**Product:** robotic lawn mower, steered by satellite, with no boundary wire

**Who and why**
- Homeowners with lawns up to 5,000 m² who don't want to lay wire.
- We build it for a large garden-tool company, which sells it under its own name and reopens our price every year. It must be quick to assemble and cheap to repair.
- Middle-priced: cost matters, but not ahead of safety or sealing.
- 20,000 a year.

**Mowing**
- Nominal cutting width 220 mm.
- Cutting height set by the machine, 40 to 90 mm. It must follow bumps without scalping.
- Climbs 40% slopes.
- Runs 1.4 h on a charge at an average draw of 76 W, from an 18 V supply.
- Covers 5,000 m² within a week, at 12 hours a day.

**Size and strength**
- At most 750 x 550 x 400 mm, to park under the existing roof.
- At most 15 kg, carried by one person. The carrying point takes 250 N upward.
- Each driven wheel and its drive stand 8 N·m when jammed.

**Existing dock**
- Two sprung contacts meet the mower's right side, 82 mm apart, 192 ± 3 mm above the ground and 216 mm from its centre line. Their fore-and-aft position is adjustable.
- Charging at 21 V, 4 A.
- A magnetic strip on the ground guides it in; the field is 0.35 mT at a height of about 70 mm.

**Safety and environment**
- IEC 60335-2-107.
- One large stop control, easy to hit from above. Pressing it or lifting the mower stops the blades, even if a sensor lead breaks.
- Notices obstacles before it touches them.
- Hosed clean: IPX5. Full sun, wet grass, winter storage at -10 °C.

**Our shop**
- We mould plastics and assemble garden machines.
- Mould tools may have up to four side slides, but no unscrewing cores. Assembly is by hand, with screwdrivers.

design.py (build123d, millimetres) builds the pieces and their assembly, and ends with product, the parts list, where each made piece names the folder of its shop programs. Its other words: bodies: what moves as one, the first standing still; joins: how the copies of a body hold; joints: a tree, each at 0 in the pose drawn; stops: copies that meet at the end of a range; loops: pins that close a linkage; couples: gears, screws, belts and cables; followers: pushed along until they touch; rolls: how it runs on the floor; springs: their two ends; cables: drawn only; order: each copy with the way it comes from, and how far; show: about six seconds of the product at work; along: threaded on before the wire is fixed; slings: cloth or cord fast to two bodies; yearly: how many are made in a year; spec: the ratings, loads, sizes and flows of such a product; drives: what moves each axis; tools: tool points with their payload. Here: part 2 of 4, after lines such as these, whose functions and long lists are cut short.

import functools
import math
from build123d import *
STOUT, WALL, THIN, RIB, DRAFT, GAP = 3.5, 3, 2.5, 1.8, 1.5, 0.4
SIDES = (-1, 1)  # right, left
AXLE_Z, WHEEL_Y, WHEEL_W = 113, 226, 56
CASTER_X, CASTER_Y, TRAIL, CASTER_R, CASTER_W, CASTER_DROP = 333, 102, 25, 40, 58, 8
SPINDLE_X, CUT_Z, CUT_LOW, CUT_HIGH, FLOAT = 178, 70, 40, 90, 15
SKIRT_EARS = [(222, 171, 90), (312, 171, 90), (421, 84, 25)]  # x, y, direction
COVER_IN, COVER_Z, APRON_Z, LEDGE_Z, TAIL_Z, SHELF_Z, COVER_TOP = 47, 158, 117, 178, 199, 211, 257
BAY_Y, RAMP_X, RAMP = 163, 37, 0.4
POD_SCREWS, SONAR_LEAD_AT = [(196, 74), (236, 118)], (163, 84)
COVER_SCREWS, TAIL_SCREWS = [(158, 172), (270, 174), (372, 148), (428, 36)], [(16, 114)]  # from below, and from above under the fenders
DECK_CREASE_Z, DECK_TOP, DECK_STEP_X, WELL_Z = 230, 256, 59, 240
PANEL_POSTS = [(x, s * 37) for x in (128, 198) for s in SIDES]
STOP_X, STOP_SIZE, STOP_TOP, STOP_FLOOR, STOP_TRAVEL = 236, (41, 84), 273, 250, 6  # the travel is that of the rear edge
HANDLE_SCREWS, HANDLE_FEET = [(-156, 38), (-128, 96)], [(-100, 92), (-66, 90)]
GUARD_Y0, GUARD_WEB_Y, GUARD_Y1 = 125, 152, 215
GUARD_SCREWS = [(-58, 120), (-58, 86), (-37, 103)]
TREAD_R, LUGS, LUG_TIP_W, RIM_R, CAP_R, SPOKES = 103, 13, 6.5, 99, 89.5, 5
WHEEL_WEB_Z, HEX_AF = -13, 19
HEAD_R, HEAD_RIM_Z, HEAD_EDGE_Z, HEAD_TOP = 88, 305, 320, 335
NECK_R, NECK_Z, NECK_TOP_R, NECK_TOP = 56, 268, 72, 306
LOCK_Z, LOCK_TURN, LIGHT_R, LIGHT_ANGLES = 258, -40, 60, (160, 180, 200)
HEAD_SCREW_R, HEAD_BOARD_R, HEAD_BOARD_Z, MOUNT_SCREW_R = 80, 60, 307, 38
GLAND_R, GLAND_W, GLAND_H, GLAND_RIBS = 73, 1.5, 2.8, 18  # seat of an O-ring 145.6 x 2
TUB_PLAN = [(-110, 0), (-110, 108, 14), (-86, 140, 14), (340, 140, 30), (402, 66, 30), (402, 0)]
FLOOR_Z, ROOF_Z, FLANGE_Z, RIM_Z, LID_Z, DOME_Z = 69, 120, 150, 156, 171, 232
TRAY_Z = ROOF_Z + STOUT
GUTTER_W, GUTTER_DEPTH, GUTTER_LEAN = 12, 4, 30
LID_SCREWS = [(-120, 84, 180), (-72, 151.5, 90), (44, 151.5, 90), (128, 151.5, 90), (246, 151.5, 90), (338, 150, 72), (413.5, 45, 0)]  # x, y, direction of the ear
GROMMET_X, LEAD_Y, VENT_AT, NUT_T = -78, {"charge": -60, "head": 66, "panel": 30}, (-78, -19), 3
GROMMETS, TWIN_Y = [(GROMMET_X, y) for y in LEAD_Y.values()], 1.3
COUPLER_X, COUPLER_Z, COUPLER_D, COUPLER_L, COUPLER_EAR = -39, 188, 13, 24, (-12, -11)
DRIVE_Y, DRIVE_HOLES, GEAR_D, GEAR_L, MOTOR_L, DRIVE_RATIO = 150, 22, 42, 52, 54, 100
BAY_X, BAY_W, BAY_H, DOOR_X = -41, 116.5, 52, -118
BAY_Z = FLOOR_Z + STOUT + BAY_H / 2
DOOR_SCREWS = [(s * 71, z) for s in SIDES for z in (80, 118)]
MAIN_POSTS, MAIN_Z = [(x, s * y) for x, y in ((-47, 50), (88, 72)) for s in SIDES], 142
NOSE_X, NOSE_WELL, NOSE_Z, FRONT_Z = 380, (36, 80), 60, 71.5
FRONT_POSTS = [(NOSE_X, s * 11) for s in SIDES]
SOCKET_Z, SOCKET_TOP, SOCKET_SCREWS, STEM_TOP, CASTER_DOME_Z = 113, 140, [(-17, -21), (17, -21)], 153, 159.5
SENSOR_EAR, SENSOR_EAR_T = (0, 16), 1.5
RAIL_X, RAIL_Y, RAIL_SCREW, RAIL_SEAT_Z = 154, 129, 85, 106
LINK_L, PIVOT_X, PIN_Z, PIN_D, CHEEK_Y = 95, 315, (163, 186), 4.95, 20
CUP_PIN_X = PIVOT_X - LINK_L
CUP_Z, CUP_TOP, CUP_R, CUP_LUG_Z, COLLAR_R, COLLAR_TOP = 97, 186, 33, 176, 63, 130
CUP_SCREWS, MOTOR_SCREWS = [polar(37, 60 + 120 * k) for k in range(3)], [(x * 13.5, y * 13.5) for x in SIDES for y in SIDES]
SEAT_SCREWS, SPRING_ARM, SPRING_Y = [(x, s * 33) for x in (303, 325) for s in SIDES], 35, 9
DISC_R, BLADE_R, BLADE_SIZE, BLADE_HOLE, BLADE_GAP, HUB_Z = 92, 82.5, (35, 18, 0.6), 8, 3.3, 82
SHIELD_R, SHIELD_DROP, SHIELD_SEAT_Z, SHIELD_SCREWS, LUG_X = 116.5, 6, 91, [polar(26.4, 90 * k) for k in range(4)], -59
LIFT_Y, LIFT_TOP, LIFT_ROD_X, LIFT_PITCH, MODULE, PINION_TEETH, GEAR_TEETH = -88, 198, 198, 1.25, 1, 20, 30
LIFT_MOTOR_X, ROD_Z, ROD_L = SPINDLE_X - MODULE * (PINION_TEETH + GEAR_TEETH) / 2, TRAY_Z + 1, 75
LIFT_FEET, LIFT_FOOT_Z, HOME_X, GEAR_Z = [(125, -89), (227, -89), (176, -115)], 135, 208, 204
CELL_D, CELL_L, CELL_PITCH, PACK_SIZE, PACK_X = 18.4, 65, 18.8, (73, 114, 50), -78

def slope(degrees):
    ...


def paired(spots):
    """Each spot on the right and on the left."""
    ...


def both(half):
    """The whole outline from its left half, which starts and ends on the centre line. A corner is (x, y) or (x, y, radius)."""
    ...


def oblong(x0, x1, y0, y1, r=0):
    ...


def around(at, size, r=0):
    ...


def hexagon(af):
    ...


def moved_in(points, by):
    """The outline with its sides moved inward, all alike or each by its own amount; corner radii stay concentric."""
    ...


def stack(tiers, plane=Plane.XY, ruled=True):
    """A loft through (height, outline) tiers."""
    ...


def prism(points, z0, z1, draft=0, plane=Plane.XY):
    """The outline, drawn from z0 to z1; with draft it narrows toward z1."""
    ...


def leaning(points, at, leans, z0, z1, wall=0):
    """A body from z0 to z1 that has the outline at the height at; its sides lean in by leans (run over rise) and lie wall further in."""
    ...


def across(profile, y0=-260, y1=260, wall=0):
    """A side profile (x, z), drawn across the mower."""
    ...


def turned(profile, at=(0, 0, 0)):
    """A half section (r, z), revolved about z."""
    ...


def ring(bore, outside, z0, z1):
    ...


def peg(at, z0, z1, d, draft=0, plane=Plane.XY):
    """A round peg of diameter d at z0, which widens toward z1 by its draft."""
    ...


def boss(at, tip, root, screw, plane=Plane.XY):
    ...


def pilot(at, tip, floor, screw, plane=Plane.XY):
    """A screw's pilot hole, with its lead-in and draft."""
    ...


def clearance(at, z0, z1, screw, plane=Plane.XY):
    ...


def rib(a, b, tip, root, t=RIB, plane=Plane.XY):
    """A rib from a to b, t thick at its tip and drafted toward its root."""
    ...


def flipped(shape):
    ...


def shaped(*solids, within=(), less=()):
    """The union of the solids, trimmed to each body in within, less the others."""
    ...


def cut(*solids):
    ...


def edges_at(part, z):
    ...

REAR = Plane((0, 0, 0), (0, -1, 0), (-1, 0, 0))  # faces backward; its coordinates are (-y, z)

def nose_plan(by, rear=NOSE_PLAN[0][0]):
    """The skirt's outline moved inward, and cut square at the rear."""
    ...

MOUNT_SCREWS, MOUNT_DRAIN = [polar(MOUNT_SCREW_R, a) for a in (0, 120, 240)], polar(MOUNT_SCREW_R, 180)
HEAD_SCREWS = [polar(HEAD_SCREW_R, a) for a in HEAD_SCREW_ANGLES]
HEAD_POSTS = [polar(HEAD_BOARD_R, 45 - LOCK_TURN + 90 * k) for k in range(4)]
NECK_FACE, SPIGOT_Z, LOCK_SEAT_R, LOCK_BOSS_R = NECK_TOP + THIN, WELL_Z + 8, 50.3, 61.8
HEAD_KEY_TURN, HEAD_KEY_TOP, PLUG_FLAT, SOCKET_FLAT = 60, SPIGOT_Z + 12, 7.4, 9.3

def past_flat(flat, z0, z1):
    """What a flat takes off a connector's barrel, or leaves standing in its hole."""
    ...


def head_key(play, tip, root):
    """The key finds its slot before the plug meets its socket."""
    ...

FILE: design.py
def make_head_neck():
    r, t = NECK_R - 2.8, THIN
    with BuildPart() as neck:
        add(turned([(0, SPIGOT_Z), (r - 0.4, SPIGOT_Z, 2), (r, NECK_Z), (NECK_R, NECK_Z), (NECK_TOP_R, NECK_TOP), (HEAD_R - 3, NECK_TOP), (HEAD_R - 3, NECK_FACE), (GLAND_R, NECK_FACE),
                    (GLAND_R - 0.1, NECK_FACE + 4.5), (71, NECK_FACE + 4.5), (70.3, NECK_FACE), (NECK_R - 2.2, NECK_Z + t), (r - t, NECK_Z + 1), (r - t - 0.4, SPIGOT_Z + t), (0, SPIGOT_Z + t)]))
        add(shaped(*[boss(p, HEAD_BOARD_Z, NECK_Z, 2.9) for p in HEAD_POSTS], within=[turned([(0, NECK_Z), (NECK_R - 1, NECK_Z), (NECK_TOP_R - 1, NECK_TOP), (NECK_TOP_R - 1, 312), (0, 312)])]))
        cut(*[pilot(p, HEAD_BOARD_Z, 288, 2.9) for p in HEAD_POSTS], *[clearance(p, 300, NECK_FACE + 1, 2.9) for p in HEAD_SCREWS])
        add(prism(oblong(1.5 - r, 4.4 - r, -4, 4, 1), LOCK_Z + 4, SPIGOT_Z + 1, -0.6))  # keeps the locking hole blind
        add(head_key(2.4, HEAD_KEY_TOP + 3, SPIGOT_Z + 1))
        cut(head_key(0.25, HEAD_KEY_TOP + 1, SPIGOT_Z - 1), peg((0, 0), 240, 255, 16.3) - past_flat(PLUG_FLAT + 0.1, 240, 255), peg((0, LOCK_Z), LOCK_SEAT_R, 60, 5, plane=REAR))
    return neck.part


def make_head_mount():
    """The socket that the head drops into; one screw at its rear enters a pocket in the neck, and clamps on its floor."""
    with BuildPart() as mount:
        add(turned([(0, WELL_Z), (NECK_R - 0.5, WELL_Z, 1), (NECK_R, NECK_Z), (NECK_R - 2.2, NECK_Z), (NECK_R - 2.6, NECK_Z - 1), (NECK_R - 3, WELL_Z + THIN), (0, WELL_Z + THIN)]))
        add(peg((0, LOCK_Z), LOCK_BOSS_R, NECK_R - 2, 10, 1, REAR))
        add([boss(p, SPIGOT_Z - 0.3, WELL_Z + 1, 2.9) for p in MOUNT_SCREWS] + [head_key(0, HEAD_KEY_TOP, WELL_Z + 1)])
        cut(*[pilot(p, WELL_Z, SPIGOT_Z, 2.9) for p in MOUNT_SCREWS], peg((0, 0), 235, 250, 20.3) - past_flat(SOCKET_FLAT + 0.1, 235, 250), peg(MOUNT_DRAIN, 235, 250, 4))
        cut(peg((0, LOCK_Z), 45, 65, 4.3, plane=REAR), peg((0, LOCK_Z), LOCK_BOSS_R - 6, 65, 4.95, plane=REAR))
    return mount.part


# ---------------------------------------------------------------- drive wheel: z points outward, from its outer face

HUB_END_Z, SNAP_R, SNAP_W = -31.7, 77, 14
SNAP_BARB, SNAP_NOSE = 1.2, 3.8
SPOKE_ANGLES, SNAP_ANGLES, WHEEL_RIBS = [360 / SPOKES * k for k in range(SPOKES)], (0, 90, 180, 270), 12


def make_wheel():
    inner, web = 2 - WHEEL_W, WHEEL_WEB_Z
    with BuildPart() as wheel:
        add(turned([(3.3, HUB_END_Z + WALL), (12, HUB_END_Z + WALL), (15, web, 3), (80.5, web), (81, -WALL), (RIM_R, -WALL), (RIM_R + 0.6, inner), (RIM_R - 2, inner), (RIM_R - WALL, -2 * WALL),
                    (84, -2 * WALL), (83.4, web - WALL), (17.5, web - WALL), (14.4, HUB_END_Z), (13.2, HUB_END_Z - 19), (3.3, HUB_END_Z - 19)]))
        for k in range(WHEEL_RIBS):
            add(Rot(0, 0, 360 / WHEEL_RIBS * (k + 0.5)) * shaped(rib((12, 0), (RIM_R, 0), inner, -4), within=[across([(13, HUB_END_Z - 16), (40, -38), (RIM_R - 1.5, inner + 4), (RIM_R - 1.5, -5), (82, -5), (82, web - 1), (16.5, web - 1), (13, HUB_END_Z)])]))
        cut(prism(hexagon(HEX_AF), HUB_END_Z, HUB_END_Z - 20, -0.6))
        cut(*[Rot(0, 0, a) * prism(oblong(SNAP_R - 4, SNAP_R, -SNAP_W / 2 - 0.3, SNAP_W / 2 + 0.3), web - WALL - 0.1, web + 1) for a in SNAP_ANGLES])
    return wheel.part


def make_tread():
    root, tip = TREAD_R - 1.5, AXLE_Z - 0.2
    with BuildPart() as tread:
        add(turned([(CAP_R, 0), (TREAD_R, 0, 1), (TREAD_R, -WHEEL_W, 1), (RIM_R - 1, -WHEEL_W), (RIM_R - 1, 2 - WHEEL_W), (RIM_R + 0.6, 2 - WHEEL_W), (RIM_R, -WALL), (CAP_R, -WALL)]))
        lug = [(root, -11), (tip, -6.5, 1), (tip, 6.5, 1), (root, 11)]
        lugs = [shaped(prism(lug, z0, z1), within=[across([(root - 1, z0), (tip + 1, z0), (tip + 1, z0 + math.copysign(LUG_TIP_W, z1 - z0)), (root - 1, z1)])]) for z0, z1 in ((0, -10), (-WHEEL_W, 10 - WHEEL_W))]
        studs = [peg((0, -WHEEL_W / 2 + s * 9), tip, root, 9, 14, Plane.YZ) for s in SIDES]
        add([Rot(0, 0, 90 + 360 / LUGS * k) * piece for k in range(LUGS) for piece in lugs] + [Rot(0, 0, 90 + 360 / LUGS * (k + 0.5)) * piece for k in range(LUGS) for piece in studs])
    return tread.part


def make_wheel_cap():
    t, field, depth, hub_r = 2, 75, 5, 18.5
    fork = [(38, 0, 1.5), (*polar(field, -21), 1.5), (field + 6, 0), (*polar(field, 21), 1.5)]
    blade = [(15, -6, 1), (32, -14, 3), (field + 1, -10, 1), (field + 1, 10, 1), (32, 14, 3), (15, 6, 1)]

    def hollows(grow):
        """The five forks and the five blades between the spokes; the blade at the rear is shallow."""
        dish = turned([(hub_r - grow, 1), (hub_r + 1 - grow, -depth - grow), (field - 9 + grow, -depth - grow, 8), (field + grow, -1 - grow), (field + grow + 0.2, 1)])
        shapes = [Rot(0, 0, a) * leaning(fork, 0, -0.25, -8, 0.5, -grow) for a in SPOKE_ANGLES]
        shapes += [Rot(0, 0, a + 36) * leaning(blade, 0, -0.25, -1.2 - grow if a == 144 else -8, 0.5, -grow) for a in SPOKE_ANGLES]
        return shaped(*shapes, within=[dish])

    with BuildPart() as cap:
        add(turned([(0, 0), (CAP_R - 0.2, 0, 0.8), (CAP_R - 0.2, -WALL), (80.5, -WALL), (80, -t), (0, -t)]))
        add(shaped(hollows(1.7), within=[peg((0, 0), -10, -1, 200)]))
        cut(hollows(0))
        cut(turned([(hub_r - 1.6, 1), (hub_r - 1.2, -0.5), (hub_r - 0.4, -0.5), (hub_r, 1)]))
        # Snap hooks reach through the wheel's web, and let go when pressed inward from behind
        back = WHEEL_WEB_Z - WALL
        hook = [(SNAP_R - 2.4, -1.5), (SNAP_R - 1.8, back - SNAP_NOSE), (SNAP_R - 0.5, back - SNAP_NOSE), (SNAP_R + SNAP_BARB, back - 0.6), (SNAP_R + SNAP_BARB, back - 0.25),
                (SNAP_R - 0.1, back - 0.25), (SNAP_R + 0.05, -WALL), (82, -WALL), (82, -1.5)]
        add([Rot(0, 0, a) * shaped(across(hook, -9, 9), within=[prism(oblong(70, 84, -SNAP_W / 2, SNAP_W / 2), back - SNAP_NOSE - 1, 0)]) for a in SNAP_ANGLES])
    return cap.part


ROLLER_HUB, ROLLER_BEARING = 21, (26, 8)  # seat of a 6000 bearing


def make_caster_half():
    """Half a hollow roller, from its equator at z = 0; two are welded together."""
    r, w, hub, (d, width) = CASTER_R, CASTER_W / 2, ROLLER_HUB, ROLLER_BEARING
    seat, floor = d / 2, hub - width
    with BuildPart() as half:
        add(turned([(r, 0), (r - 1, w, 19), (15.5, w, 2), (seat + 0.8, hub + 0.5), (seat + 0.3, hub), (seat + 0.2, floor), (10.8, floor), (11, 0), (13.3, 0), (13.5, floor - THIN), (seat + THIN, floor - THIN),
                    (seat + 2.8, hub), (17.4, w - WALL), (r - 3.9, w - WALL, 16), (r - WALL, 0)]))
        # Crush ribs grip the bearing
        add([Rot(0, 0, 30 * k) * across([(seat - 0.04, floor - 1), (seat - 0.04, hub - 1), (seat + 0.5, hub), (seat + 0.5, floor - 1)], -0.6, 0.6) for k in range(12)])
        # A tongue round one side and a rebate round the other locate the halves for welding
        add(shaped(turned([(r - WALL, 0), (r - WALL + 0.1, -1.8), (r - 1.8, -1.8), (r - 1.65, 0)]), within=[prism(oblong(-50, 50, 0.3, 50), -3, 1)]))
        cut(shaped(turned([(r - 5, -0.1), (r - 1.5, -0.1), (r - 1.65, 2), (r - 5, 2)]), within=[prism(oblong(-50, 50, -50, 0), -3, 3)]))
    return half.part


# ---------------------------------------------------------------- chassis

def tub_plan(by=0):
    return moved_in(both(TUB_PLAN), by)


@functools.cache
def tub_body(wall):
    floor = [(-130, FLOOR_Z), (38, FLOOR_Z, 10), (44, ROOF_Z, 6), (430, ROOF_Z), (430, 200), (-130, 200)]
    tub = shaped(leaning(tub_plan(), FLANGE_Z, -slope(DRAFT), 60, FLANGE_Z + WALL + wall, wall), within=[across(floor, wall=wall)])
    # A well between the casters brings the front board down to the dock's magnetic strip
    return shaped(tub, leaning(around((NOSE_X, 0), NOSE_WELL, 8), ROOF_Z, -slope(DRAFT), NOSE_Z + wall, TRAY_Z + 1, wall))


def drive_face(side):
    """The tub's seat for a drive unit; z points outward along the axle."""
    return Plane((0, side * DRIVE_Y, AXLE_Z), (-side, 0, 0), (0, side, 0))


def caster_place(side):
    """The swivel axis; the wheel trails along +y, and both are turned outward."""
    return Location((CASTER_X, side * CASTER_Y, 0), (0, 0, 90 - 90 * side))


FLANGE_HOLES = [(u * DRIVE_HOLES, v * DRIVE_HOLES) for u in SIDES for v in SIDES]
RAIL_SCREWS = paired([(RAIL_X + s * RAIL_SCREW, RAIL_Y) for s in SIDES])
BAY = around((0, BAY_Z), (BAY_W, BAY_H), 2)
PLUG_Z, PLUG_SIZE, SEAT_SLIDE_X, BAY_SLIDE_Y = BAY_Z + 18.5, (22, 7), (-64, 33), 79


def make_tub():
    top, nose = FLANGE_Z + WALL, nose_plan(COVER_IN + 7.5)
    with BuildPart() as tub:
        add(tub_body(0))
        # Flange, with the groove for the cord seal between two ribs
        add(prism(both([(-118, 0), (-118, 131, 8), (-90, 157, 10), (136, 157, 4), (144, nose[1][1], 6), nose[1], nose[2], nose[3]]), FLANGE_Z, top))
        add([peg(p, FLANGE_Z, top, 9.6) for p in paired(LID_SCREWS[:1])])
        cut(tub_body(STOUT))
        wedge = prism([(140, FLANGE_Z), (158, FLANGE_Z), (158, FLANGE_Z + 0.25)], *SEAT_SLIDE_X, plane=Plane.YZ)  # draft for the slides
        cut(wedge, flipped(wedge), across([(-110, FLANGE_Z), (-119, FLANGE_Z), (-119, FLANGE_Z + 0.15)], -BAY_SLIDE_Y, BAY_SLIDE_Y))
        add([prism(tub_plan(a), top, RIM_Z) - prism(tub_plan(b), top, RIM_Z) for a, b in ((1.2, 3.3), (-5.8, -4))])
        add([boss(p, z, FLANGE_Z + 1.5, 3.9) for p in paired(LID_SCREWS) for z in (RIM_Z, FLANGE_Z - 7)])
        add([boss(p, top + 13, top - 1, 4.8) for p in paired(SKIRT_EARS)] + [peg(p, FLANGE_Z - 11, FLANGE_Z + 1, 13.5, 1) for p in paired(COVER_SCREWS[:1])])
        cut(*[pilot(p, RIM_Z, FLANGE_Z - 5, 3.9) for p in paired(LID_SCREWS)], *[pilot(p, FLANGE_Z, top + 11, 4.8) for p in paired(SKIRT_EARS)],
            *[peg(p, FLANGE_Z, FLANGE_Z - 12, 9.8, 1) for p in paired(COVER_SCREWS[:1])])
        cut(*[clearance(p, FLANGE_Z - 1, top + 1, 4.8) for p in paired(COVER_SCREWS)])
        # Seats of the drive units and bosses for the wheel guards
        for side in SIDES:
            face = drive_face(side)
            guards = [(-side * x, z - AXLE_Z) for x, z in GUARD_SCREWS]
            add([peg((0, 0), 0, -12.5, 50, 0.6, face)] + [boss(p, 0, -12.5, 4.8, face) for p in FLANGE_HOLES] + [boss(p, GUARD_WEB_Y - DRIVE_Y, -13, 4.8, face) for p in guards])
            cut(peg((0, 0), -16, 1, GEAR_D + 0.4, 0.6, face), *[pilot(p, 0, -12.6, 4.8, face) for p in FLANGE_HOLES], *[pilot(p, GUARD_WEB_Y - DRIVE_Y, -11.8, 4.8, face) for p in guards])
        # Battery bay, open to the rear
        box = prism(oblong(-120, BAY_X + WALL, -BAY_W / 2 - THIN, BAY_W / 2 + THIN, 3), BAY_Z + BAY_H / 2 + THIN, FLOOR_Z + 1, -0.6)
        add([shaped(box, within=[tub_body(1.5)]), prism(moved_in(BAY, -2.9), 107, -DOOR_X, 0.6, REAR)] + [boss(p, -DOOR_X, 107.5, 3.9, REAR) for p in DOOR_SCREWS])
        cut(prism(BAY, 1 - DOOR_X, -BAY_X, 0.5, REAR), prism(around((0, PLUG_Z), PLUG_SIZE, 1), 30, 1 - BAY_X, plane=REAR),
            prism(around((0, PLUG_Z), (26.4, 11.4), 1), -BAY_X - 1.2, 1 - BAY_X, plane=REAR), *[pilot(p, -DOOR_X, 107.2, 3.9, REAR) for p in DOOR_SCREWS])
        # Closed domes over the caster stems
        for place in map(caster_place, SIDES):
            add([place * peg((0, 0), CASTER_DOME_Z, ROOF_Z + 1, 27, 1)] + [place * boss(p, ROOF_Z + 14, ROOF_Z + 1, 3.9) for p in SOCKET_SCREWS])
            cut(place * peg((0, 0), CASTER_DOME_Z - THIN, ROOF_Z - 1, 22, 1), *[place * pilot(p, ROOF_Z, ROOF_Z + 12, 3.9) for p in SOCKET_SCREWS])
            add([place * rib((s * 4.1, -5), (s * 4.1, 5), CASTER_DOME_Z + 2, CASTER_DOME_Z - 1) for s in SIDES])  # the lift sensor lies between them
            add(place * boss(SENSOR_EAR, CASTER_DOME_Z, ROOF_Z + 1, 2.9))
            cut(place * pilot(SENSOR_EAR, CASTER_DOME_Z, CASTER_DOME_Z - 18, 2.9))
        # Collar for the bellows, and the seats of the cutter's links and lift
        add(peg((SPINDLE_X, 0), COLLAR_TOP, ROOF_Z + 1, 2 * COLLAR_R, 0.6))
        cut(peg((SPINDLE_X, 0), ROOF_Z - 1, COLLAR_TOP + 1, 2 * COLLAR_R - 6, 0.6))
        posts = [(p, MAIN_Z, BAY_Z + BAY_H / 2 + THIN if p[0] < 0 else TRAY_Z, 2.9) for p in MAIN_POSTS] + [(p, FRONT_Z, NOSE_Z + STOUT - 0.5, 2.9) for p in FRONT_POSTS] + [(p, LIFT_FOOT_Z, TRAY_Z, 3.9) for p in LIFT_FEET]
        add([boss(p, tip, root - 1, screw) for p, tip, root, screw in posts] + [boss(p, RAIL_SEAT_Z, ROOF_Z + 1, 4.8) for p in SEAT_SCREWS + RAIL_SCREWS]
            + [peg((x, LIFT_Y), TRAY_Z + 6.2, TRAY_Z - 1, 11, 1) for x in (SPINDLE_X, LIFT_ROD_X)])
        cut(*[pilot(p, tip, root, screw) for p, tip, root, screw in posts], *[pilot(p, TRAY_Z, RAIL_SEAT_Z + 2.5, 4.8) for p in SEAT_SCREWS], *[pilot(p, RAIL_SEAT_Z, ROOF_Z, 4.8) for p in RAIL_SCREWS],
            peg((SPINDLE_X, LIFT_Y), TRAY_Z, TRAY_Z + 7, 6.2), peg((LIFT_ROD_X, LIFT_Y), ROD_Z, TRAY_Z + 7, 5.15))
        # Ribs across the floor and the roof
        ribs = [rib((x, s * a), (x, s * b), TRAY_Z + 8, TRAY_Z - 1) for x, a, b in ((70, 0, 138), (106, 0, 138), (258, 45, 138), (292, 45, 138)) for s in SIDES]
        ribs += [rib((-107, s * 100), (40, s * 100), FLOOR_Z + 16, FLOOR_Z + 1) for s in SIDES] + [rib((x, -138), (x, 138), FLOOR_Z + 16, FLOOR_Z + 1) for x in (-24, 16)]
        add(shaped(*ribs, within=[tub_body(1.2)]))
    return tub.part


@functools.cache
def lid_body(wall):
    low = leaning(tub_plan(), RIM_Z, slope(4), RIM_Z - wall, LID_Z - wall, wall)
    plan = both([(40, 0), (40, 116, 12), (300, 116, 20), (374, 56, 12), (374, 0)])
    hump = across([(43, 162), (120, DOME_Z, 20), (257, DOME_Z, 20), (332, 201, 20), (370, 162)], wall=wall)
    # A gutter clears the head of each inner pod screw, and drains over the dome's side
    (x, y), half, floor = POD_SCREWS[0], GUTTER_W / 2, DOME_Z - GUTTER_DEPTH
    gutter = leaning(oblong(x - half, x + half, y - half, BAY_Y, half - 1), floor, -slope(GUTTER_LEAN), floor - wall, 240, -wall)
    return shaped(low, shaped(leaning(plan, LID_Z, slope(3), 160, 240, wall), within=[hump], less=[gutter, flipped(gutter)]))


def lid_ear(x, y, turn):
    """A broad tab of the flange, with a gusset on each side of its screw."""
    tab = prism([(-11, -19), (5.5, -9, 3), (5.5, 9, 3), (-11, 19)], RIM_Z, RIM_Z + WALL)
    side = across([(-16, RIM_Z + 1), (4.5, RIM_Z + 1), (4.5, RIM_Z + 5), (-11, LID_Z - 2), (-16, LID_Z - 2)])
    return Pos(x, y) * Rot(0, 0, turn) * shaped(tab, *[shaped(rib((-16, s * 6.2), (6, s * 6.2), LID_Z, RIM_Z + 1, 2.2), within=[side]) for s in SIDES])


COUPLERS = [Pos(COUPLER_X, y, COUPLER_Z) for y in LEAD_Y.values()]
COUPLER_SCREWS, COUPLER_SEAT_Z = [(COUPLER_X + COUPLER_EAR[0], y + COUPLER_EAR[1]) for y in LEAD_Y.values()], COUPLER_Z - COUPLER_D / 2


def make_lid():
    ears, bosses = [lid_ear(*p) for p in LID_SCREWS], paired(HANDLE_FEET + TAIL_SCREWS)
    with BuildPart() as lid:
        add([lid_body(0), prism(tub_plan(-7), RIM_Z, RIM_Z + WALL), *ears, *map(flipped, ears)])
        cut(lid_body(STOUT))
        add([boss(p, LID_Z - 16.5, LID_Z - 1, 4.8) for p in bosses] + [boss(p, COUPLER_SEAT_Z, LID_Z - 1, 2.9) for p in COUPLER_SCREWS])
        cut(*[pilot(p, LID_Z, LID_Z - 14, 4.8) for p in bosses], *[pilot(p, COUPLER_SEAT_Z, LID_Z, 2.9) for p in COUPLER_SCREWS], *[clearance(p, RIM_Z - 1, RIM_Z + 4, 3.9) for p in paired(LID_SCREWS)])
        cut(*[peg(p, LID_Z - 4, LID_Z + 1, 12) for p in GROMMETS], peg(VENT_AT, LID_Z - 4, LID_Z + 1, 12.3))
    return lid.part


DOOR_GAP, DOOR_W, GASKET_T, PAD_T, HOOK_Y, HOOK_W = 2, 194, 3, 8, 86, 16
GASKET, GASKET_OPENING, PAD = around((0, 0), (BAY_W + 10, BAY_H + 10), 7), around((0, 0), (BAY_W, BAY_H), 3), around((0, 0), (70, 30), 4)

def make_battery_door():
    inside = DOOR_GAP - DOOR_X
    plan, outside = around((0, BAY_Z), (DOOR_W, BAY_H + 17), 6), inside + WALL
    top = BAY_Z + BAY_H / 2 + 8.5
    with BuildPart() as door:
        add(stack([(inside - 8, moved_in(plan, [0, 0, 0.4, 0])), (outside, moved_in(plan, [0.2, 0.2, 0, 0.2]))], REAR))
        cut(prism(moved_in(plan, THIN), inside - 9, inside, 1, REAR))
        # Two short hooks, each on two gussets
        add(shaped(across([(1 - outside, top - 4.5), (1 - outside, top - 0.6), (-140, 145, 1), (-142.5, 142.5, 1), (-outside, top - 4.5)]),
                   within=[Compound([prism(around((s * HOOK_Y, 130), (HOOK_W, 60)), inside, 150, 1, REAR) for s in SIDES])]))
        gussets = [rib((y, 70), (y, 160), 146, inside + 1, 2, REAR) for y in [s * HOOK_Y + u * (HOOK_W / 2 - 2.5) for s in SIDES for u in SIDES]]
        add(shaped(*gussets, within=[across([(1 - outside, 84), (-135, 108), (-140, 122), (-141, 142.5), (1 - outside, top - 3)])]))
        add([boss(p, -DOOR_X, inside + 1, 3.9, REAR) for p in DOOR_SCREWS])
        cut(*[peg(p, -DOOR_X - 1, outside + 1, 4.1, 1, REAR) for p in DOOR_SCREWS])
    return door.part


def make_door_gasket():
    with BuildPart() as gasket:
        add(prism(GASKET, 0, GASKET_T))
        cut(prism(GASKET_OPENING, 0, GASKET_T))
    return gasket.part


def make_battery_pad():
    with BuildPart() as pad:
        add(prism(PAD, 0, PAD_T))
    return pad.part


def make_blade_guard():
    """A slotted side rail that closes the gap over the cutter's shield; y points outward."""
    half, out = 104, 15
    with BuildPart() as guard:
        add(prism(oblong(-half, half, -9, out, 8), FLOOR_Z, ROOF_Z - 1, -1))
        cut(prism(oblong(THIN - half, half - THIN, -20, out - THIN, 5.5), FLOOR_Z + WALL, ROOF_Z, -1))
        add([peg((s * RAIL_SCREW, 0), RAIL_SEAT_Z, FLOOR_Z + 1, 15, 1) for s in SIDES])
        cut(*[peg((s * RAIL_SCREW, 0), RAIL_SEAT_Z - WALL, FLOOR_Z - 1, 10.2, 1) for s in SIDES])
        cut(*[clearance((s * RAIL_SCREW, 0), FLOOR_Z, ROOF_Z, 4.8) for s in SIDES], *[prism(around((x, 1), (38, 7), 3), FLOOR_Z - 1, FLOOR_Z + 4) for x in (-48, 0, 48)])
    return guard.part


# ---------------------------------------------------------------- drive unit: z points outward from the tub's seat

STUB_L, PLATE_T, HUB_L, SHAFT_D, SHAFT_END, FLAT_Z, FLAT_AF = 10, 4, 19, 12, 44, 24, 10
SHAFT_IN, KEY_Z, KEY_AF, BEARING_D, BEARING_W, RELIEF_D, NEEDLE_D = -22, -10.5, 9, 28, 8, 22, 16
COLLAR_D, COLLAR_T, GROOVE_D, GROOVE_W, SHAFT_THREAD, SHAFT_HOLE, ADAPTER_PLAY = 15, 2, 11.5, 1.1, 14, 18, 0.15
GEARBOX_HOLES = [polar(17.5, 90 * k) for k in range(4)]


def flange_casting(stock=0.5):
    """The die casting, with stock in its bores."""
    with BuildPart() as casting:
        add([prism(around((0, 0), (56, 56), 6), 0, PLATE_T, 2), peg((0, 0), -STUB_L, 0, GEAR_D - 0.4, 1.5), peg((0, 0), HUB_L, PLATE_T - 1, 23, 2)])
        fillet(edges_at(casting, PLATE_T).filter_by(GeomType.CIRCLE).filter_by(lambda e: 11 < e.radius < 13), 1.5)
        cut(turned([(21.7, -1), (21.9, 1.5), (24.3, 1.5), (24.5, -1)]) - peg((0, 0), -2, 0, 60), *[peg(p, -0.1, PLATE_T + 1, 5.2, 2) for p in FLANGE_HOLES])
        pocket = [(*polar(15.9, -22), 1), (*polar(19.2, -24), 1), *[polar(19.2, a) for a in (-8, 8)], (*polar(19.2, 24), 1), (*polar(15.9, 22), 1), *[polar(15.9, a) for a in (8, -8)]]
        cut(*[Rot(0, 0, 45 + 90 * k) * prism(pocket, -STUB_L, 0, 2) for k in range(4)])
        cut(turned([(0, -STUB_L - 1), (BEARING_D / 2 - stock, -STUB_L - 1), (BEARING_D / 2 - stock - 0.5, -stock), (NEEDLE_D / 2 - stock, -stock),
                    (NEEDLE_D / 2 - stock - 0.7, HUB_L + 1), (0, HUB_L + 1)]))
    return casting.part


def make_drive_flange():
    with BuildPart() as flange:
        add(flange_casting())
        r, n = BEARING_D / 2, NEEDLE_D / 2
        cut(turned([(0, -STUB_L), (r + 0.5, -STUB_L), (r, 0.5 - STUB_L), (r, 0), (RELIEF_D / 2, 0), (RELIEF_D / 2, 1), (n + 0.5, 1), (n, 1.5), (n, HUB_L), (0, HUB_L)]))  # 6001 and HK1210 seats
        cut(*[peg(p, -STUB_L - 1, PLATE_T + 1, 3.4) for p in GEARBOX_HOLES])
    return flange.part


def flats(af, z0, z1):
    return [prism(oblong(-10, 10, s * af / 2, s * 10), z0, z1) for s in SIDES]


def make_wheel_shaft():
    r = SHAFT_D / 2
    with BuildPart() as shaft:
        add([turned([(0, SHAFT_IN), (r - 0.5, SHAFT_IN), (r, SHAFT_IN + 0.5), (r, SHAFT_END - 0.5), (r - 0.5, SHAFT_END), (0, SHAFT_END)]), peg((0, 0), 0, COLLAR_T, COLLAR_D)])
        cut(*[ring(GROOVE_D, 20, z, z + GROOVE_W) for z in (-BEARING_W - GROOVE_W, COLLAR_T)])  # for a circlip DIN 471-12, and the grinding wheel's run-out
        cut(*flats(KEY_AF, SHAFT_IN, KEY_Z), *flats(FLAT_AF, FLAT_Z, SHAFT_END))
        cut(turned([(0, 0), (3.4, 0), (3, -0.4), (3, -SHAFT_THREAD), (2.5, -SHAFT_THREAD), (2.5, -SHAFT_HOLE), (0, -SHAFT_HOLE - 1.5)], (0, 0, SHAFT_END)))  # M6
    return shaft.part


def double_d(d, af, z0, z1):
    return shaped(peg((0, 0), z0, z1, d), less=flats(af, z0, z1))


ADAPTER_L = WHEEL_Y + HUB_END_Z - DRIVE_Y - FLAT_Z


def hex_bar(z0, z1):
    return prism([(*p, 1) for p in hexagon(HEX_AF - 0.2)], z0, z1)


def make_hex_adapter():
    with BuildPart() as adapter:
        add(hex_bar(0, ADAPTER_L))
        cut(double_d(SHAFT_D + ADAPTER_PLAY, FLAT_AF + ADAPTER_PLAY, 0, ADAPTER_L))
    return adapter.part


# ---------------------------------------------------------------- caster: about its swivel axis, trailing along +y

STEM_D, STEM_BEND, STEM_ARM_Z, STEM_SIDE, STEM_END, CROSS_PIN_Z = 10, 15, 89, 42, -26, SOCKET_TOP + CASTER_DROP + 1.5  # the pin is above the socket, where the stem is not bent
STEM_PATH = [(0, 0, STEM_TOP), (0, 0, STEM_ARM_Z), (STEM_SIDE, TRAIL, STEM_ARM_Z), (STEM_SIDE, TRAIL, CASTER_R), (STEM_END, TRAIL, CASTER_R)]
SOCKET_BORE, STEM_COLLAR = STEM_D + 0.2, (20, 8)
ARM_TURN = math.degrees(math.atan2(TRAIL, STEM_SIDE))


def make_caster_stem():
    with BuildPart() as stem:
        with BuildLine():
            FilletPolyline(*STEM_PATH, radius=STEM_BEND)
        with BuildSketch(Plane.XY.offset(STEM_TOP)):
            Circle(STEM_D / 2)
        sweep()
        cut(Rot(0, 0, ARM_TURN) * peg((0, CROSS_PIN_Z), -STEM_D, STEM_D, 3, plane=Plane.YZ))
    return stem.part


def make_caster_socket():
    with BuildPart() as socket:
        add([peg((0, 0), SOCKET_TOP, ROOF_Z - 1, 15, 0.6), peg((0, 0), SOCKET_Z, ROOF_Z - 1, 15.6, 0.6), turned([(9.6, ROOF_Z - 1), (11.55, ROOF_Z - 1), (11.4, ROOF_Z + 7), (9.8, ROOF_Z + 7)])])
        add(prism([(-27, -27, 6), (27, -27, 6), (11, 16, 10), (-11, 16, 10)], ROOF_Z - WALL, ROOF_Z))
        cut(peg((0, 0), SOCKET_Z - 1, SOCKET_TOP + 1, SOCKET_BORE), *[clearance(p, ROOF_Z - 4, ROOF_Z + 1, 3.9) for p in SOCKET_SCREWS])
    return socket.part


# ---------------------------------------------------------------- cutter: about the spindle

CUP_ARM, DISC_Z = CUP_PIN_X - SPINDLE_X, CUT_Z + BLADE_GAP + 0.8
BLADE_SPOTS, HUB_HOLES = [polar(BLADE_R, 120 * k) for k in range(3)], [polar(15, 60 + 120 * k) for k in range(3)]
CUP_FLOOR, CABLE_TURN, SET_SCREW_Z, EYE_L, EYE_D = CUP_Z + WALL, 90, 76.5, 6, 5
CUP_VENTS, VENT_DEPTH, PAD_H, DISC_RIM = (135, 225), 40, 1, 6
CUFF_R, CUFF_Z, NOTCH_Z, BLADE_LEADS = 31.2, 124, CUP_TOP - 5.5, ((5, -2.4), (3, 2.8))  # leads: diameter, x


def pin_holes(x):
    return [peg((x, z), -40, 40, PIN_D - 0.04, plane=Plane.XZ) for z in PIN_Z]


def cup_vents():
    low = CUP_TOP - VENT_DEPTH
    return [Rot(0, 0, a) * prism([(-11, CUP_TOP + 1), (-9, low, 3), (9, low, 3), (11, CUP_TOP + 1)], 22, 40, plane=Plane.YZ) for a in CUP_VENTS]


def make_motor_cup():
    low, high = PIN_Z
    with BuildPart() as cup:
        add([peg((0, 0), CUP_TOP, CUFF_Z, 2 * CUP_R, -1), peg((0, 0), CUFF_Z, CUP_Z, 2 * CUFF_R, -1), peg((0, 0), CUP_Z - 3.5, CUP_Z + 1, 21, 2)])
        # Two cheeks take the links' pins; the lug at the rear rests on the lift nut in the mower's middle plane, so nothing rolls the disc
        side = across([(18, low - 10), (CUP_ARM + 5.7, low - 7, 5), (CUP_ARM + 6.2, high), (CUP_ARM + 5.8, high + 6, 5), (CUP_ARM - 5.8, high + 6, 5), (CUP_ARM - 6.2, high), (18, high)])
        section = [(CHEEK_Y + 0.35, low - 11), (CHEEK_Y + 2.65, low - 11), (CHEEK_Y + 3, high), (CHEEK_Y + 2.9, high + 7), (CHEEK_Y + 0.1, high + 7), (CHEEK_Y, high)]
        cheek = shaped(prism(section, 0, 60, plane=Plane.YZ), within=[side])
        add([cheek, flipped(cheek), prism(oblong(LUG_X - 10.5, -25, -9, 9, 3), CUP_TOP, CUP_LUG_Z + PAD_H, 1)] + [boss(p, SHIELD_SEAT_Z, CUP_Z + 1, 3.9) for p in SHIELD_SCREWS])
        cut(prism(oblong(LUG_X - 8, -20, -6.5, 6.5, 1), CUP_TOP + 1, CUP_LUG_Z + PAD_H + WALL, 1) - peg((0, 0), 170, 190, 2 * CUP_R))
        add([peg(p, CUP_TOP, CUP_TOP - 10, 6.4, -0.6) for p in CUP_SCREWS] + [rib((0.85 * x, 0.85 * y), (0.95 * x, 0.95 * y), CUP_TOP - 10, CUP_TOP) for x, y in CUP_SCREWS])
        cut(peg((0, 0), CUP_TOP + 0.01, CUP_FLOOR, 2 * CUP_R - 5.2, -1), peg((0, 0), CUP_Z - 1.5, CUP_FLOOR + 1, 16), peg((0, 0), CUP_Z - 5, CUP_Z, SPINDLE_D + 2))  # seat of a 10 x 16 seal
        cut(*[peg(p, CUP_Z - 1, CUP_FLOOR + 1, 4.5) for p in MOTOR_SCREWS], *[pilot(p, CUP_TOP, CUP_TOP - 8, 2.9) for p in CUP_SCREWS], *pin_holes(CUP_ARM))
        cut(Rot(0, 0, CABLE_TURN) * prism([(-6.5, CUP_TOP + 1), (-6, CUP_TOP - 9, 3), (6, CUP_TOP - 9, 3), (6.5, CUP_TOP + 1)], 25, 40, plane=Plane.YZ))
        cut(*[pilot(p, SHIELD_SEAT_Z, CUP_FLOOR - 1.4, 3.9) for p in SHIELD_SCREWS])
        # Two slots and the open cover let the tub's air at the motor
        cut(*cup_vents())
    return cup.part


def make_cup_cover():
    with BuildPart() as cover:
        add([peg((0, 0), 0, THIN, 2 * CUP_R), turned([(28, 1), (28.1, -2), (30.1, -2), (30.2, 1)])] + [peg(p, 0, THIN, 10) for p in CUP_SCREWS])
        cut(*[clearance(p, -1, 4, 2.9) for p in CUP_SCREWS], peg((0, 0), -1, 4, 42))
    return cover.part


SHIELD_Z, SHIELD_LOW = DISC_Z + DISC_RIM + 2, CUT_Z - SHIELD_DROP
FLOAT_RISE = CUT_HIGH + FLOAT - CUT_Z


def make_cutter_shield():
    """Rises and falls with the disc. Its rim stands round the blades and 6 below them, and lifts the cutter over humps; its pads end the float under the tub."""
    r, z, top, seat = SHIELD_R, SHIELD_Z, SHIELD_Z + THIN, SHIELD_SEAT_Z
    ahead = CASTER_X - SPINDLE_X - LINK_L + math.sqrt(LINK_L ** 2 - FLOAT_RISE ** 2)
    with BuildPart() as shield:
        add(turned([(22, seat), (33, seat, 4), (49, top, 4), (r - 0.4, top, 3), (r, SHIELD_LOW), (r - THIN, SHIELD_LOW), (r - THIN - 0.3, z, 1), (48.5, z, 6), (32.5, seat - THIN, 2), (22, seat - THIN)]))
        # The front is open to the grass, between two ramps and three raked skids
        cut(across([(58, SHIELD_LOW - 1), (80, z), (140, z), (140, SHIELD_LOW - 1)]), *[peg((ahead, s * CASTER_Y), z - 1, top + 1, 138) for s in SIDES])
        add(prism(oblong(r - 10, r + 15, -24, 24, 3), z, top))
        rake = across([(r - 3.5, z + 1), (r - 3, SHIELD_LOW), (r + 1, SHIELD_LOW, 2), (r + 13, z - 1), (r + 13, z + 1)])
        add([shaped(rib((r - 10, y), (r + 20, y), SHIELD_LOW - 1, z + 1, 2), within=[rake]) for y in (-19, 0, 19)])
        add([peg(polar(90, a), top - 1, ROOF_Z - FLOAT_RISE, 8) for a in (0, 120, 240)])
        cut(*[clearance(p, seat - 4, seat + 1, 3.9) for p in SHIELD_SCREWS])
    return shield.part


def make_link():
    """From its pivot on the seat, backward to the cup."""
    half = CHEEK_Y - 0.5
    with BuildPart() as link:
        add(prism(oblong(-LINK_L, 0, 0.3 - half, half - 0.3), -WALL / 2, WALL / 2))
        add([rib((-LINK_L, y), (0, y), s * 4.5, 0) for y in (1.6 - half, 0, half - 1.6) for s in SIDES])
        cut(*[prism(around((x, 0), (16, 2 * (half - EYE_L) + 0.6), 2), -6, 6) for x in (0, -LINK_L)])
        add([peg((x, 0), s * half, s * (half - EYE_L), 10.6, 0.6, Plane.XZ) for x in (0, -LINK_L) for s in SIDES])
        add([turned([(4, -1), (5.7, -1), (5.5, -6), (4.2, -6)], (-SPRING_ARM, s * SPRING_Y, 0)) for s in SIDES])
        cut(*[peg((x, 0), -25, 25, EYE_D, plane=Plane.XZ) for x in (0, -LINK_L)])  # reamed
    return link.part


def make_link_seat():
    top, base = PIN_Z[1] + 6, TRAY_Z + WALL
    with BuildPart() as seat:
        add(prism(both([(PIVOT_X - 48, 0), (PIVOT_X - 48, 22, 6), (PIVOT_X - 20, 40, 6), (PIVOT_X + 17, 40, 6), (PIVOT_X + 17, 0)]), TRAY_Z, base))
        side = across([(PIVOT_X - 24, base - 1), (PIVOT_X - 6, top, 5), (PIVOT_X + 8.5, top, 2), (PIVOT_X + 10, base - 1)])
        add([shaped(rib((280, s * (CHEEK_Y + 1.5)), (340, s * (CHEEK_Y + 1.5)), top + 0.1, base - 1, 2.4), within=[side]) for s in SIDES])
        add(rib((PIVOT_X + 7.3, -CHEEK_Y - 1), (PIVOT_X + 7.3, CHEEK_Y + 1), top - 4, base - 1))
        add([turned([(4, base - 1), (5.7, base - 1), (5.5, base + 5), (4.2, base + 5)], (PIVOT_X - SPRING_ARM, s * SPRING_Y, 0)) for s in SIDES])
        cut(*pin_holes(PIVOT_X), *[clearance(p, TRAY_Z - 1, base + 1, 4.8) for p in SEAT_SCREWS])
    return seat.part


PIN_GRIP, PIN_L, PIN_HEAD, CLIP_GROOVE = 2 * CHEEK_Y + 6.2, 50, (8.4, 1.8), (4, 0.75)


def make_link_pin():
    r, (head_d, head_h) = PIN_D / 2, PIN_HEAD
    with BuildPart() as pin:
        add(turned([(0, -head_h), (head_d / 2, -head_h, 0.4), (head_d / 2, 0, 0.3), (r, 0), (r, PIN_L - 0.5), (r - 0.5, PIN_L), (0, PIN_L)]))
        cut(ring(CLIP_GROOVE[0], 9, PIN_GRIP, PIN_GRIP + CLIP_GROOVE[1]))  # DIN 6799-4
    return pin.part


# The float springs carry 8.4 N of the cutter's 14 at the lowest cut and 4.1 at the highest; the rest sinks it against the bellows
FLOAT_SPRING = dict(wire=1, outer=14, active_coils=13, free_length=60, fitted_length=PIN_Z[0] - WALL / 2 - TRAY_Z - WALL)
STOP_SPRING = dict(wire=0.8, outer=13, active_coils=6, free_length=27, fitted_length=STOP_TOP - THIN - STOP_FLOOR)


def coil(wire, outer, fitted_length, **_):
    with BuildPart() as spring:
        with BuildSketch():
            Circle(outer / 2)
            Circle(outer / 2 - wire, mode=Mode.SUBTRACT)
        extrude(amount=fitted_length)
    return spring.part


def make_float_spring():
    return coil(**FLOAT_SPRING)


def make_stop_spring():
    return coil(**STOP_SPRING)


def make_bellows():
    """Thin nested folds, in silicone of 40 Shore A, that roll under about 4 N as the cup rises and falls; a band clamps each cuff."""
    c, top, low, high, t = COLLAR_R, COLLAR_TOP, 112, 125, 0.9
    big, small = 3.9, 3.9 - t
    with BuildPart() as bellows:
        add(turned([(CUFF_R - 0.15, CUFF_Z), (CUFF_R - 0.4, low, big), (40.2, low, big), (40.6, high - t, small), (47.6, high - t, small), (48, low, big), (57, low, big), (c - 3.2, top), (c, top),
                    (c, TRAY_Z + 0.3), (c + 1.8, TRAY_Z + 0.3), (c + 1.8, top + 1.5, 1), (c - 4.2, top + 1.5, 1), (57.1 - t, low + t, small), (48 + t, low + t, small), (47.6 + t, high, big), (40.6 - t, high, big),
                    (40.2 - t, low + t, small), (CUFF_R + t - 0.05, low + t, small), (CUFF_R + t - 0.1, CUFF_Z)]))
    return bellows.part


def make_cable_relief():
    """Fills the cup's notch; the cover squeezes it onto the motor's two leads."""
    with BuildPart() as relief:
        add(prism([(-6.7, 0.8), (-6.2, -9.2, 3), (6.2, -9.2, 3), (6.7, 0.8)], 0, 5, 0.6))
        cut(*[peg((x, NOTCH_Z - CUP_TOP), -1, 6, d) for d, x in BLADE_LEADS])
    return relief.part


DISC_HUB, SPINDLE_D = dict(flange_d=40, flange_t=5, boss_d=18, boss_l=10, bore=8), 10


def make_disc_hub():
    r, t, b, low, bore = DISC_HUB["flange_d"] / 2, DISC_HUB["flange_t"], DISC_HUB["boss_d"] / 2, -DISC_HUB["boss_l"], DISC_HUB["bore"] / 2
    with BuildPart() as hub:
        add(turned([(bore, low), (b - 0.5, low), (b, low + 0.5), (b, 0), (r, 0), (r, t - 0.5), (r - 0.5, t), (bore + 0.5, t), (bore, t - 0.5)]))
        cut(*[peg(p, -1, t + 1, 4) for p in HUB_HOLES], peg((0, SET_SCREW_Z - HUB_Z), 0, b + 1, 4, plane=Plane.YZ))  # all M4
    return hub.part


def make_disc():
    with BuildPart() as disc:
        add(turned([(9.1, HUB_Z), (9.1, HUB_Z - WALL), (28, HUB_Z - WALL, 6), (56, DISC_Z, 9), (DISC_R, DISC_Z, 2.5), (DISC_R + 0.2, DISC_Z + DISC_RIM), (DISC_R - 2.2, DISC_Z + DISC_RIM), (DISC_R - 2.4, DISC_Z + WALL, 1),
                    (56.5, DISC_Z + WALL, 6), (28.5, HUB_Z, 9)]))
        add([peg(p, DISC_Z + DISC_RIM, DISC_Z + 1, 10, 1) for p in BLADE_SPOTS])
        cut(*[peg(p, DISC_Z - 1, DISC_Z + 8, 4.95) for p in BLADE_SPOTS], *[peg(p, HUB_Z - 4, HUB_Z + 1, 4.5) for p in HUB_HOLES])
    return disc.part


BEVEL, BLADE_LAND, SHOULDER_D, BLADE_EYE = 20, 0.1, 6, 6.3
BLADE_OUTLINE = oblong(-BLADE_HOLE, BLADE_SIZE[0] - BLADE_HOLE, -BLADE_SIZE[1] / 2, BLADE_SIZE[1] / 2, 0.5)


def make_blade():
    _, width, t = BLADE_SIZE
    run = (t - BLADE_LAND) / slope(BEVEL)
    with BuildPart() as blade:
        add(prism(BLADE_OUTLINE, 0, t))
        for s in SIDES:
            cut(prism([(s * width / 2, BLADE_LAND), (s * (width / 2 - run), t), (s * width / 2, t)], -20, 40, plane=Plane.YZ))
        cut(peg((0, 0), -1, 2, BLADE_EYE))
    return blade.part


# ---------------------------------------------------------------- lift

FACE_W, GEAR_WEB, PINION_BORE = 6, 3, (4.05, 1.52)
LIFT_FRAME = oblong(LIFT_MOTOR_X - 18, HOME_X + 9, LIFT_Y - 17, LIFT_Y + 16, 4)
LIFT_SCREW = dict(d=8, journal=6, foot=6.3, body=LIFT_TOP - 0.5 - TRAY_Z, length=GEAR_Z + FACE_W - TRAY_Z, flat=2.3, flat_l=8.5)
NUT_H, NUT_GUIDE_D, NUT_ARM_W, NUT_ARM_TURN = 16, 5.2, 11, 130


def make_lift_frame():
    top = LIFT_TOP + WALL
    with BuildPart() as frame:
        add(prism(LIFT_FRAME, top, LIFT_FOOT_Z, -1))
        add([prism(around((x + dx, y + dy), size, 4), LIFT_FOOT_Z, LIFT_FOOT_Z + WALL) for (x, y), dx, dy, size in zip(LIFT_FEET, (5, -5, 0), (0, 0, 5), ((22, 16), (22, 16), (16, 22)))])
        (x0, y0, _), _, (x1, y1, _), _ = moved_in(LIFT_FRAME, THIN)
        cut(prism(oblong(x0, x1, y0, y1 + 20, 2), LIFT_TOP, LIFT_FOOT_Z - 1, -1))
        add(peg((LIFT_ROD_X, LIFT_Y), CUP_LUG_Z + CUT_HIGH - CUT_Z + 0.2, LIFT_TOP + 1, 9, 1))  # the nut's upper stop
        add(peg((LIFT_ROD_X, LIFT_Y), top + 1, top - 1, 8, 1))
        cut(peg((LIFT_ROD_X, LIFT_Y), LIFT_TOP - 3, ROD_Z + ROD_L + 0.3, 5.15))  # shuts the guide rod in
        holes = [(SPINDLE_X, 0, 6.2), (HOME_X, 0, 5.1), (LIFT_MOTOR_X, 0, 7.2), (LIFT_MOTOR_X, -8.5, 3.3), (LIFT_MOTOR_X, 8.5, 3.3)]
        cut(*[peg((x, LIFT_Y + y), LIFT_TOP - 3, top + 1, d) for x, y, d in holes], *[clearance(p, LIFT_FOOT_Z - 1, LIFT_FOOT_Z + 4, 3.9) for p in LIFT_FEET])
    return frame.part


def make_lift_screw():
    r, j, foot, body, length = LIFT_SCREW["d"] / 2, LIFT_SCREW["journal"] / 2, LIFT_SCREW["foot"], LIFT_SCREW["body"], LIFT_SCREW["length"]
    with BuildPart() as screw:
        add(turned([(0, 0), (j - 0.5, 0), (j, 0.5), (j, foot), (r, foot + 1), (r, body - 0.8), (r - 0.8, body), (j, body), (j, length - 0.5), (j - 0.5, length), (0, length)]))  # M8
        cut(prism(oblong(-5, 5, LIFT_SCREW["flat"], 5), length - LIFT_SCREW["flat_l"], length))
    return screw.part


def make_lift_nut():
    """Its top face is z = 0; the arm is a channel that passes between the lift motor and the cup, and has a pad under the lug."""
    rod, home, pad, depth = LIFT_ROD_X - SPINDLE_X, HOME_X - SPINDLE_X, (LUG_X, -LIFT_Y), NUT_H - 3
    half, x = NUT_ARM_W / 2, LUG_X - 2
    (u, v), knee, mitre = polar(half, NUT_ARM_TURN - 90), x * slope(NUT_ARM_TURN), half * slope((NUT_ARM_TURN - 90) / 2)
    plan = [(u, v), (x + half, knee + mitre, 6), (x + half, pad[1] + 6, 2), (x - half, pad[1] + 6, 2), (x - half, knee - mitre, 6 + NUT_ARM_W), (-u, -v)]
    taper = prism([(-20, 1), (-20, -depth), (35, -depth), (pad[1] + 10, -5), (pad[1] + 10, 1)], -90, 20, plane=Plane.YZ)
    with BuildPart() as nut:
        add(shaped(prism(plan, 0, -depth, 0.6), within=[taper], less=[prism(moved_in(plan, [2.4] * 5 + [8.5]), -WALL, -NUT_H, -0.6)]))
        add([prism([(-7, -7, 6), (home + 4.5, -5, 4), (home + 4.5, 5, 4), (-7, 7, 6)], -WALL, 0), peg((0, 0), -NUT_H, -1, 12.6, 0.6), peg((rod, 0), -NUT_H, -1, 9.4, 0.6),
             peg((home, 0), -4, -1, 7, 0.6), rib((5, 0), (rod - 3, 0), -NUT_H, -1, 2), peg(pad, -1, PAD_H, 6)])
        cut(peg((0, 0), -20, 1, LIFT_SCREW["d"]), peg((rod, 0), -20, 1, NUT_GUIDE_D), peg((home, 0), -2, 1, 4.1))  # M8
    return nut.part


def spur_outline(teeth, backlash=0.15):
    """Teeth of 20 degrees, with one on +x; each flank is an arc through three points of its involute."""
    pitch = MODULE * teeth / 2
    base, tip, root = pitch * math.cos(math.radians(20)), pitch + MODULE, pitch - 1.25 * MODULE
    involute = lambda r: math.degrees(math.sqrt((r / base) ** 2 - 1) - math.acos(base / r))
    half = lambda r: math.degrees((math.pi * MODULE / 2 - backlash / 2) / 2 / pitch) + involute(pitch) - involute(r)
    radii, edges = [base + (tip - base) * f for f in (0, 0.45, 1)], []
    for k in range(teeth):
        a = 360 / teeth * k
        up, down = [polar(r, a - half(r)) for r in radii], [polar(r, a + half(r)) for r in radii[::-1]]
        start, end, following = polar(root, a - half(base)), polar(root, a + half(base)), polar(root, a + 360 / teeth - half(base))
        edges += [Edge.make_line(start, up[0]), Edge.make_three_point_arc(*up), Edge.make_line(up[-1], down[0]), Edge.make_three_point_arc(*down), Edge.make_line(down[-1], end), Edge.make_line(end, following)]
    return Face(Wire(edges))


def toothed(teeth, z0, z1):
    return Solid.extrude(Pos(0, 0, z0) * spur_outline(teeth), (0, 0, z1 - z0))


def flatted(d, flat, z0, z1):
    return shaped(peg((0, 0), z0, z1, d), less=[prism(oblong(-5, 5, flat, 5), z0, z1)])


def make_lift_gear():
    bore, root = LIFT_SCREW["journal"] - 0.04, MODULE * (GEAR_TEETH / 2 - 1.25)
    with BuildPart() as gear:
        add(toothed(GEAR_TEETH, 0, FACE_W))
        cut(turned([(0, FACE_W + 1), (0, GEAR_WEB), (root - 2.4, GEAR_WEB), (root - 2.2, FACE_W + 1)]))
        add(peg((0, 0), FACE_W - LIFT_SCREW["flat_l"], 1, bore + 4, 1))
        cut(flatted(bore, LIFT_SCREW["flat"], -5, FACE_W))
    return gear.part


def make_lift_pinion():
    """Slips over the flat of the motor's shaft, and is held with retaining compound."""
    with BuildPart() as pinion:
        add(toothed(PINION_TEETH, 0, FACE_W))
        cut(flatted(*PINION_BORE, -1, FACE_W + 1))
    return pinion.part


# ---------------------------------------------------------------- battery: from the middle of its underside

PACK_SEAM, PACK_WALL, PACK_BOARD_Z = 40, 2, 41.5
PACK_PLAN = around((0, 0), PACK_SIZE[:2], 4)
PACK_SCREWS, PACK_POSTS = [(u * 24, v * 52) for u in SIDES for v in SIDES], [(0, s * 1.5 * CELL_PITCH) for s in SIDES]
CELL_Y, CELL_Z = [(k - 2) * CELL_PITCH for k in range(5)], [PACK_WALL + 1 + CELL_D * f for f in (0.5, 1.5)]
LINK_T, LINK_HOLE, PACK_RIB_X, LOOP_Y, TAB_TOP, SERIES_TAB = 0.3, 3, 20, 45, 46.5, 8
LINK_Z = sum(CELL_Z) / 2
SEPARATOR, SEPARATOR_T = around((0, 0), (CELL_L - 1, CELL_D + 7.6)), 0.2
END_PAD, END_PAD_T, BOARD_PAD, BOARD_PAD_T = around((0, 0), (86, 22), 2), 2, around((0, 0), (22, 48), 2), 2.5


def cradle(z):
    return [peg((y, z), -30, 30, CELL_D + 0.45, plane=Plane.YZ) for y in CELL_Y]  # takes 18650 cells up to 18.6


def make_pack_tray():
    with BuildPart() as tray:
        add(prism(PACK_PLAN, PACK_SEAM, 0, 0.8))
        cut(prism(moved_in(PACK_PLAN, PACK_WALL), PACK_SEAM, PACK_WALL, 0.8))
        add(shaped(*[rib((s * PACK_RIB_X, -46), (s * PACK_RIB_X, 46), 8, 1, 1.4) for s in SIDES], less=cradle(CELL_Z[0])))
        add([peg(p, PACK_SEAM, 1, 8.8, 0.5) & prism(moved_in(PACK_PLAN, 0.8), PACK_SEAM, 0, 0.8) for p in PACK_SCREWS])
        cut(*[peg(p, PACK_SEAM - WALL, -1, 5.9, 0.5) for p in PACK_SCREWS])
        cut(*[clearance(p, 30, 45, 2.9) for p in PACK_SCREWS])
        # An eye for the pull loop
        rear = -PACK_SIZE[0] / 2
        add(prism(oblong(rear - 4.2, rear + 1, LOOP_Y - 8, LOOP_Y + 8, 1), PACK_SEAM, PACK_SEAM - WALL))
        cut(prism(oblong(rear - 2.2, rear - 0.5, LOOP_Y - 5.5, LOOP_Y + 5.5, 0.5), 30, 45))
    return tray.part


def make_pack_lid():
    top = PACK_SIZE[2]
    with BuildPart() as lid:
        add(prism(PACK_PLAN, PACK_SEAM, top, 1))
        cut(prism(moved_in(PACK_PLAN, PACK_WALL), PACK_SEAM, top - PACK_WALL, 1))
        add(shaped(*[rib((s * PACK_RIB_X, y - 2), (s * PACK_RIB_X, y + 2), 38, top - 1, 1.6) for s in SIDES for y in CELL_Y if y or s < 0], less=cradle(CELL_Z[1])))
        add([peg(p, PACK_SEAM, top - 1, 6.6, 0.6) for p in PACK_SCREWS] + [peg(p, z, top - 1, d, 0.6) for p in PACK_POSTS for z, d in ((PACK_BOARD_Z + BOARD_T, 4.4), (PACK_BOARD_Z + 0.2, 2.8))])  # two pegs locate the board
        add([rib((x, y), (x, 1.08 * y), PACK_SEAM, top - 1, 4.6) for x, y in PACK_SCREWS])
        add([rib((21.5, s * 10.2), (26.3, s * 10.2), PACK_SEAM + 1, top - 1, 1.6) for s in SIDES])  # behind the plug
        cut(*[pilot(p, PACK_SEAM, top - PACK_WALL, 2.9) for p in PACK_SCREWS])
        cut(prism([(-11.1, PACK_SEAM - 1), (11.1, PACK_SEAM - 1), (10.95, PACK_SEAM + 7), (-10.95, PACK_SEAM + 7)], 30, 40, plane=Plane.YZ))
    return lid.part


def link_outline(columns):
    """With a tab that stands above the cells, where its lead is soldered."""
    x, y, top = ((columns - 1) * CELL_PITCH + 10) / 2, CELL_D / 2 + 5, TAB_TOP - LINK_Z
    a, b = SERIES_TAB - 2.5, SERIES_TAB + 2.5
    upper = [(x, y, 2), (b, y, 0.8), (b, top, 1), (a, top, 1), (a, y, 0.8), (-x, y, 3)] if columns > 1 else [(x, top, 1), (-x, top, 1)]
    return [(-x, -y, 3), (x, -y, 3), *upper]


def cell_link(columns):
    with BuildPart() as link:
        add(prism(link_outline(columns), 0, LINK_T))
        cut(peg((0, 0), -1, 1, LINK_HOLE))
    return link.part


def make_series_link():
    return cell_link(2)


def make_end_link():
    return cell_link(1)


def make_cell_separator():
    """Fish paper between two groups of cells."""
    with BuildPart() as separator:
        add(prism(SEPARATOR, 0, SEPARATOR_T))
    return separator.part


def make_end_pad():
    """Covers the links, and holds the cells lengthwise."""
    with BuildPart() as pad:
        add(prism(END_PAD, 0, END_PAD_T))
    return pad.part


def make_board_pad():
    """Carries the board on the cells; the lid presses both down."""
    with BuildPart() as pad:
        add(prism(BOARD_PAD, 0, BOARD_PAD_T))
    return pad.part


def make_sonar_sleeve():
    with BuildPart() as sleeve:
        add(turned([(7.85, 1.5), (11, 1.5, 0.6), (11, 0), (9.8, 0), (9.8, -11), (8.8, -12), (4, -12), (4, -10.5), (7.85, -10.5)]))
    return sleeve.part


# ---------------------------------------------------------------- bare boards, in the mower's x and y

BOARD_T = 1.6
BOARDS = {
    "main": (oblong(-53, 96, -80, 80, 3), MAIN_POSTS),
    "panel": ([(113, -41.3, 2), (206.5, -41.3, 3), (206.5, 41.3, 3), (113, 41.3, 2), (113, 1, 1.5), (96, 1, 2), (96, -21, 2), (113, -21, 1.5)], PANEL_POSTS),
    "front": (around((NOSE_X, 0), (23, 67), 3), FRONT_POSTS),
    "head": ([(*polar(69, 15 + 30 * k - LOCK_TURN), 3) for k in range(12)], HEAD_POSTS),
    "pack": (oblong(-17, 17, -45, 45, 2), PACK_POSTS),
}
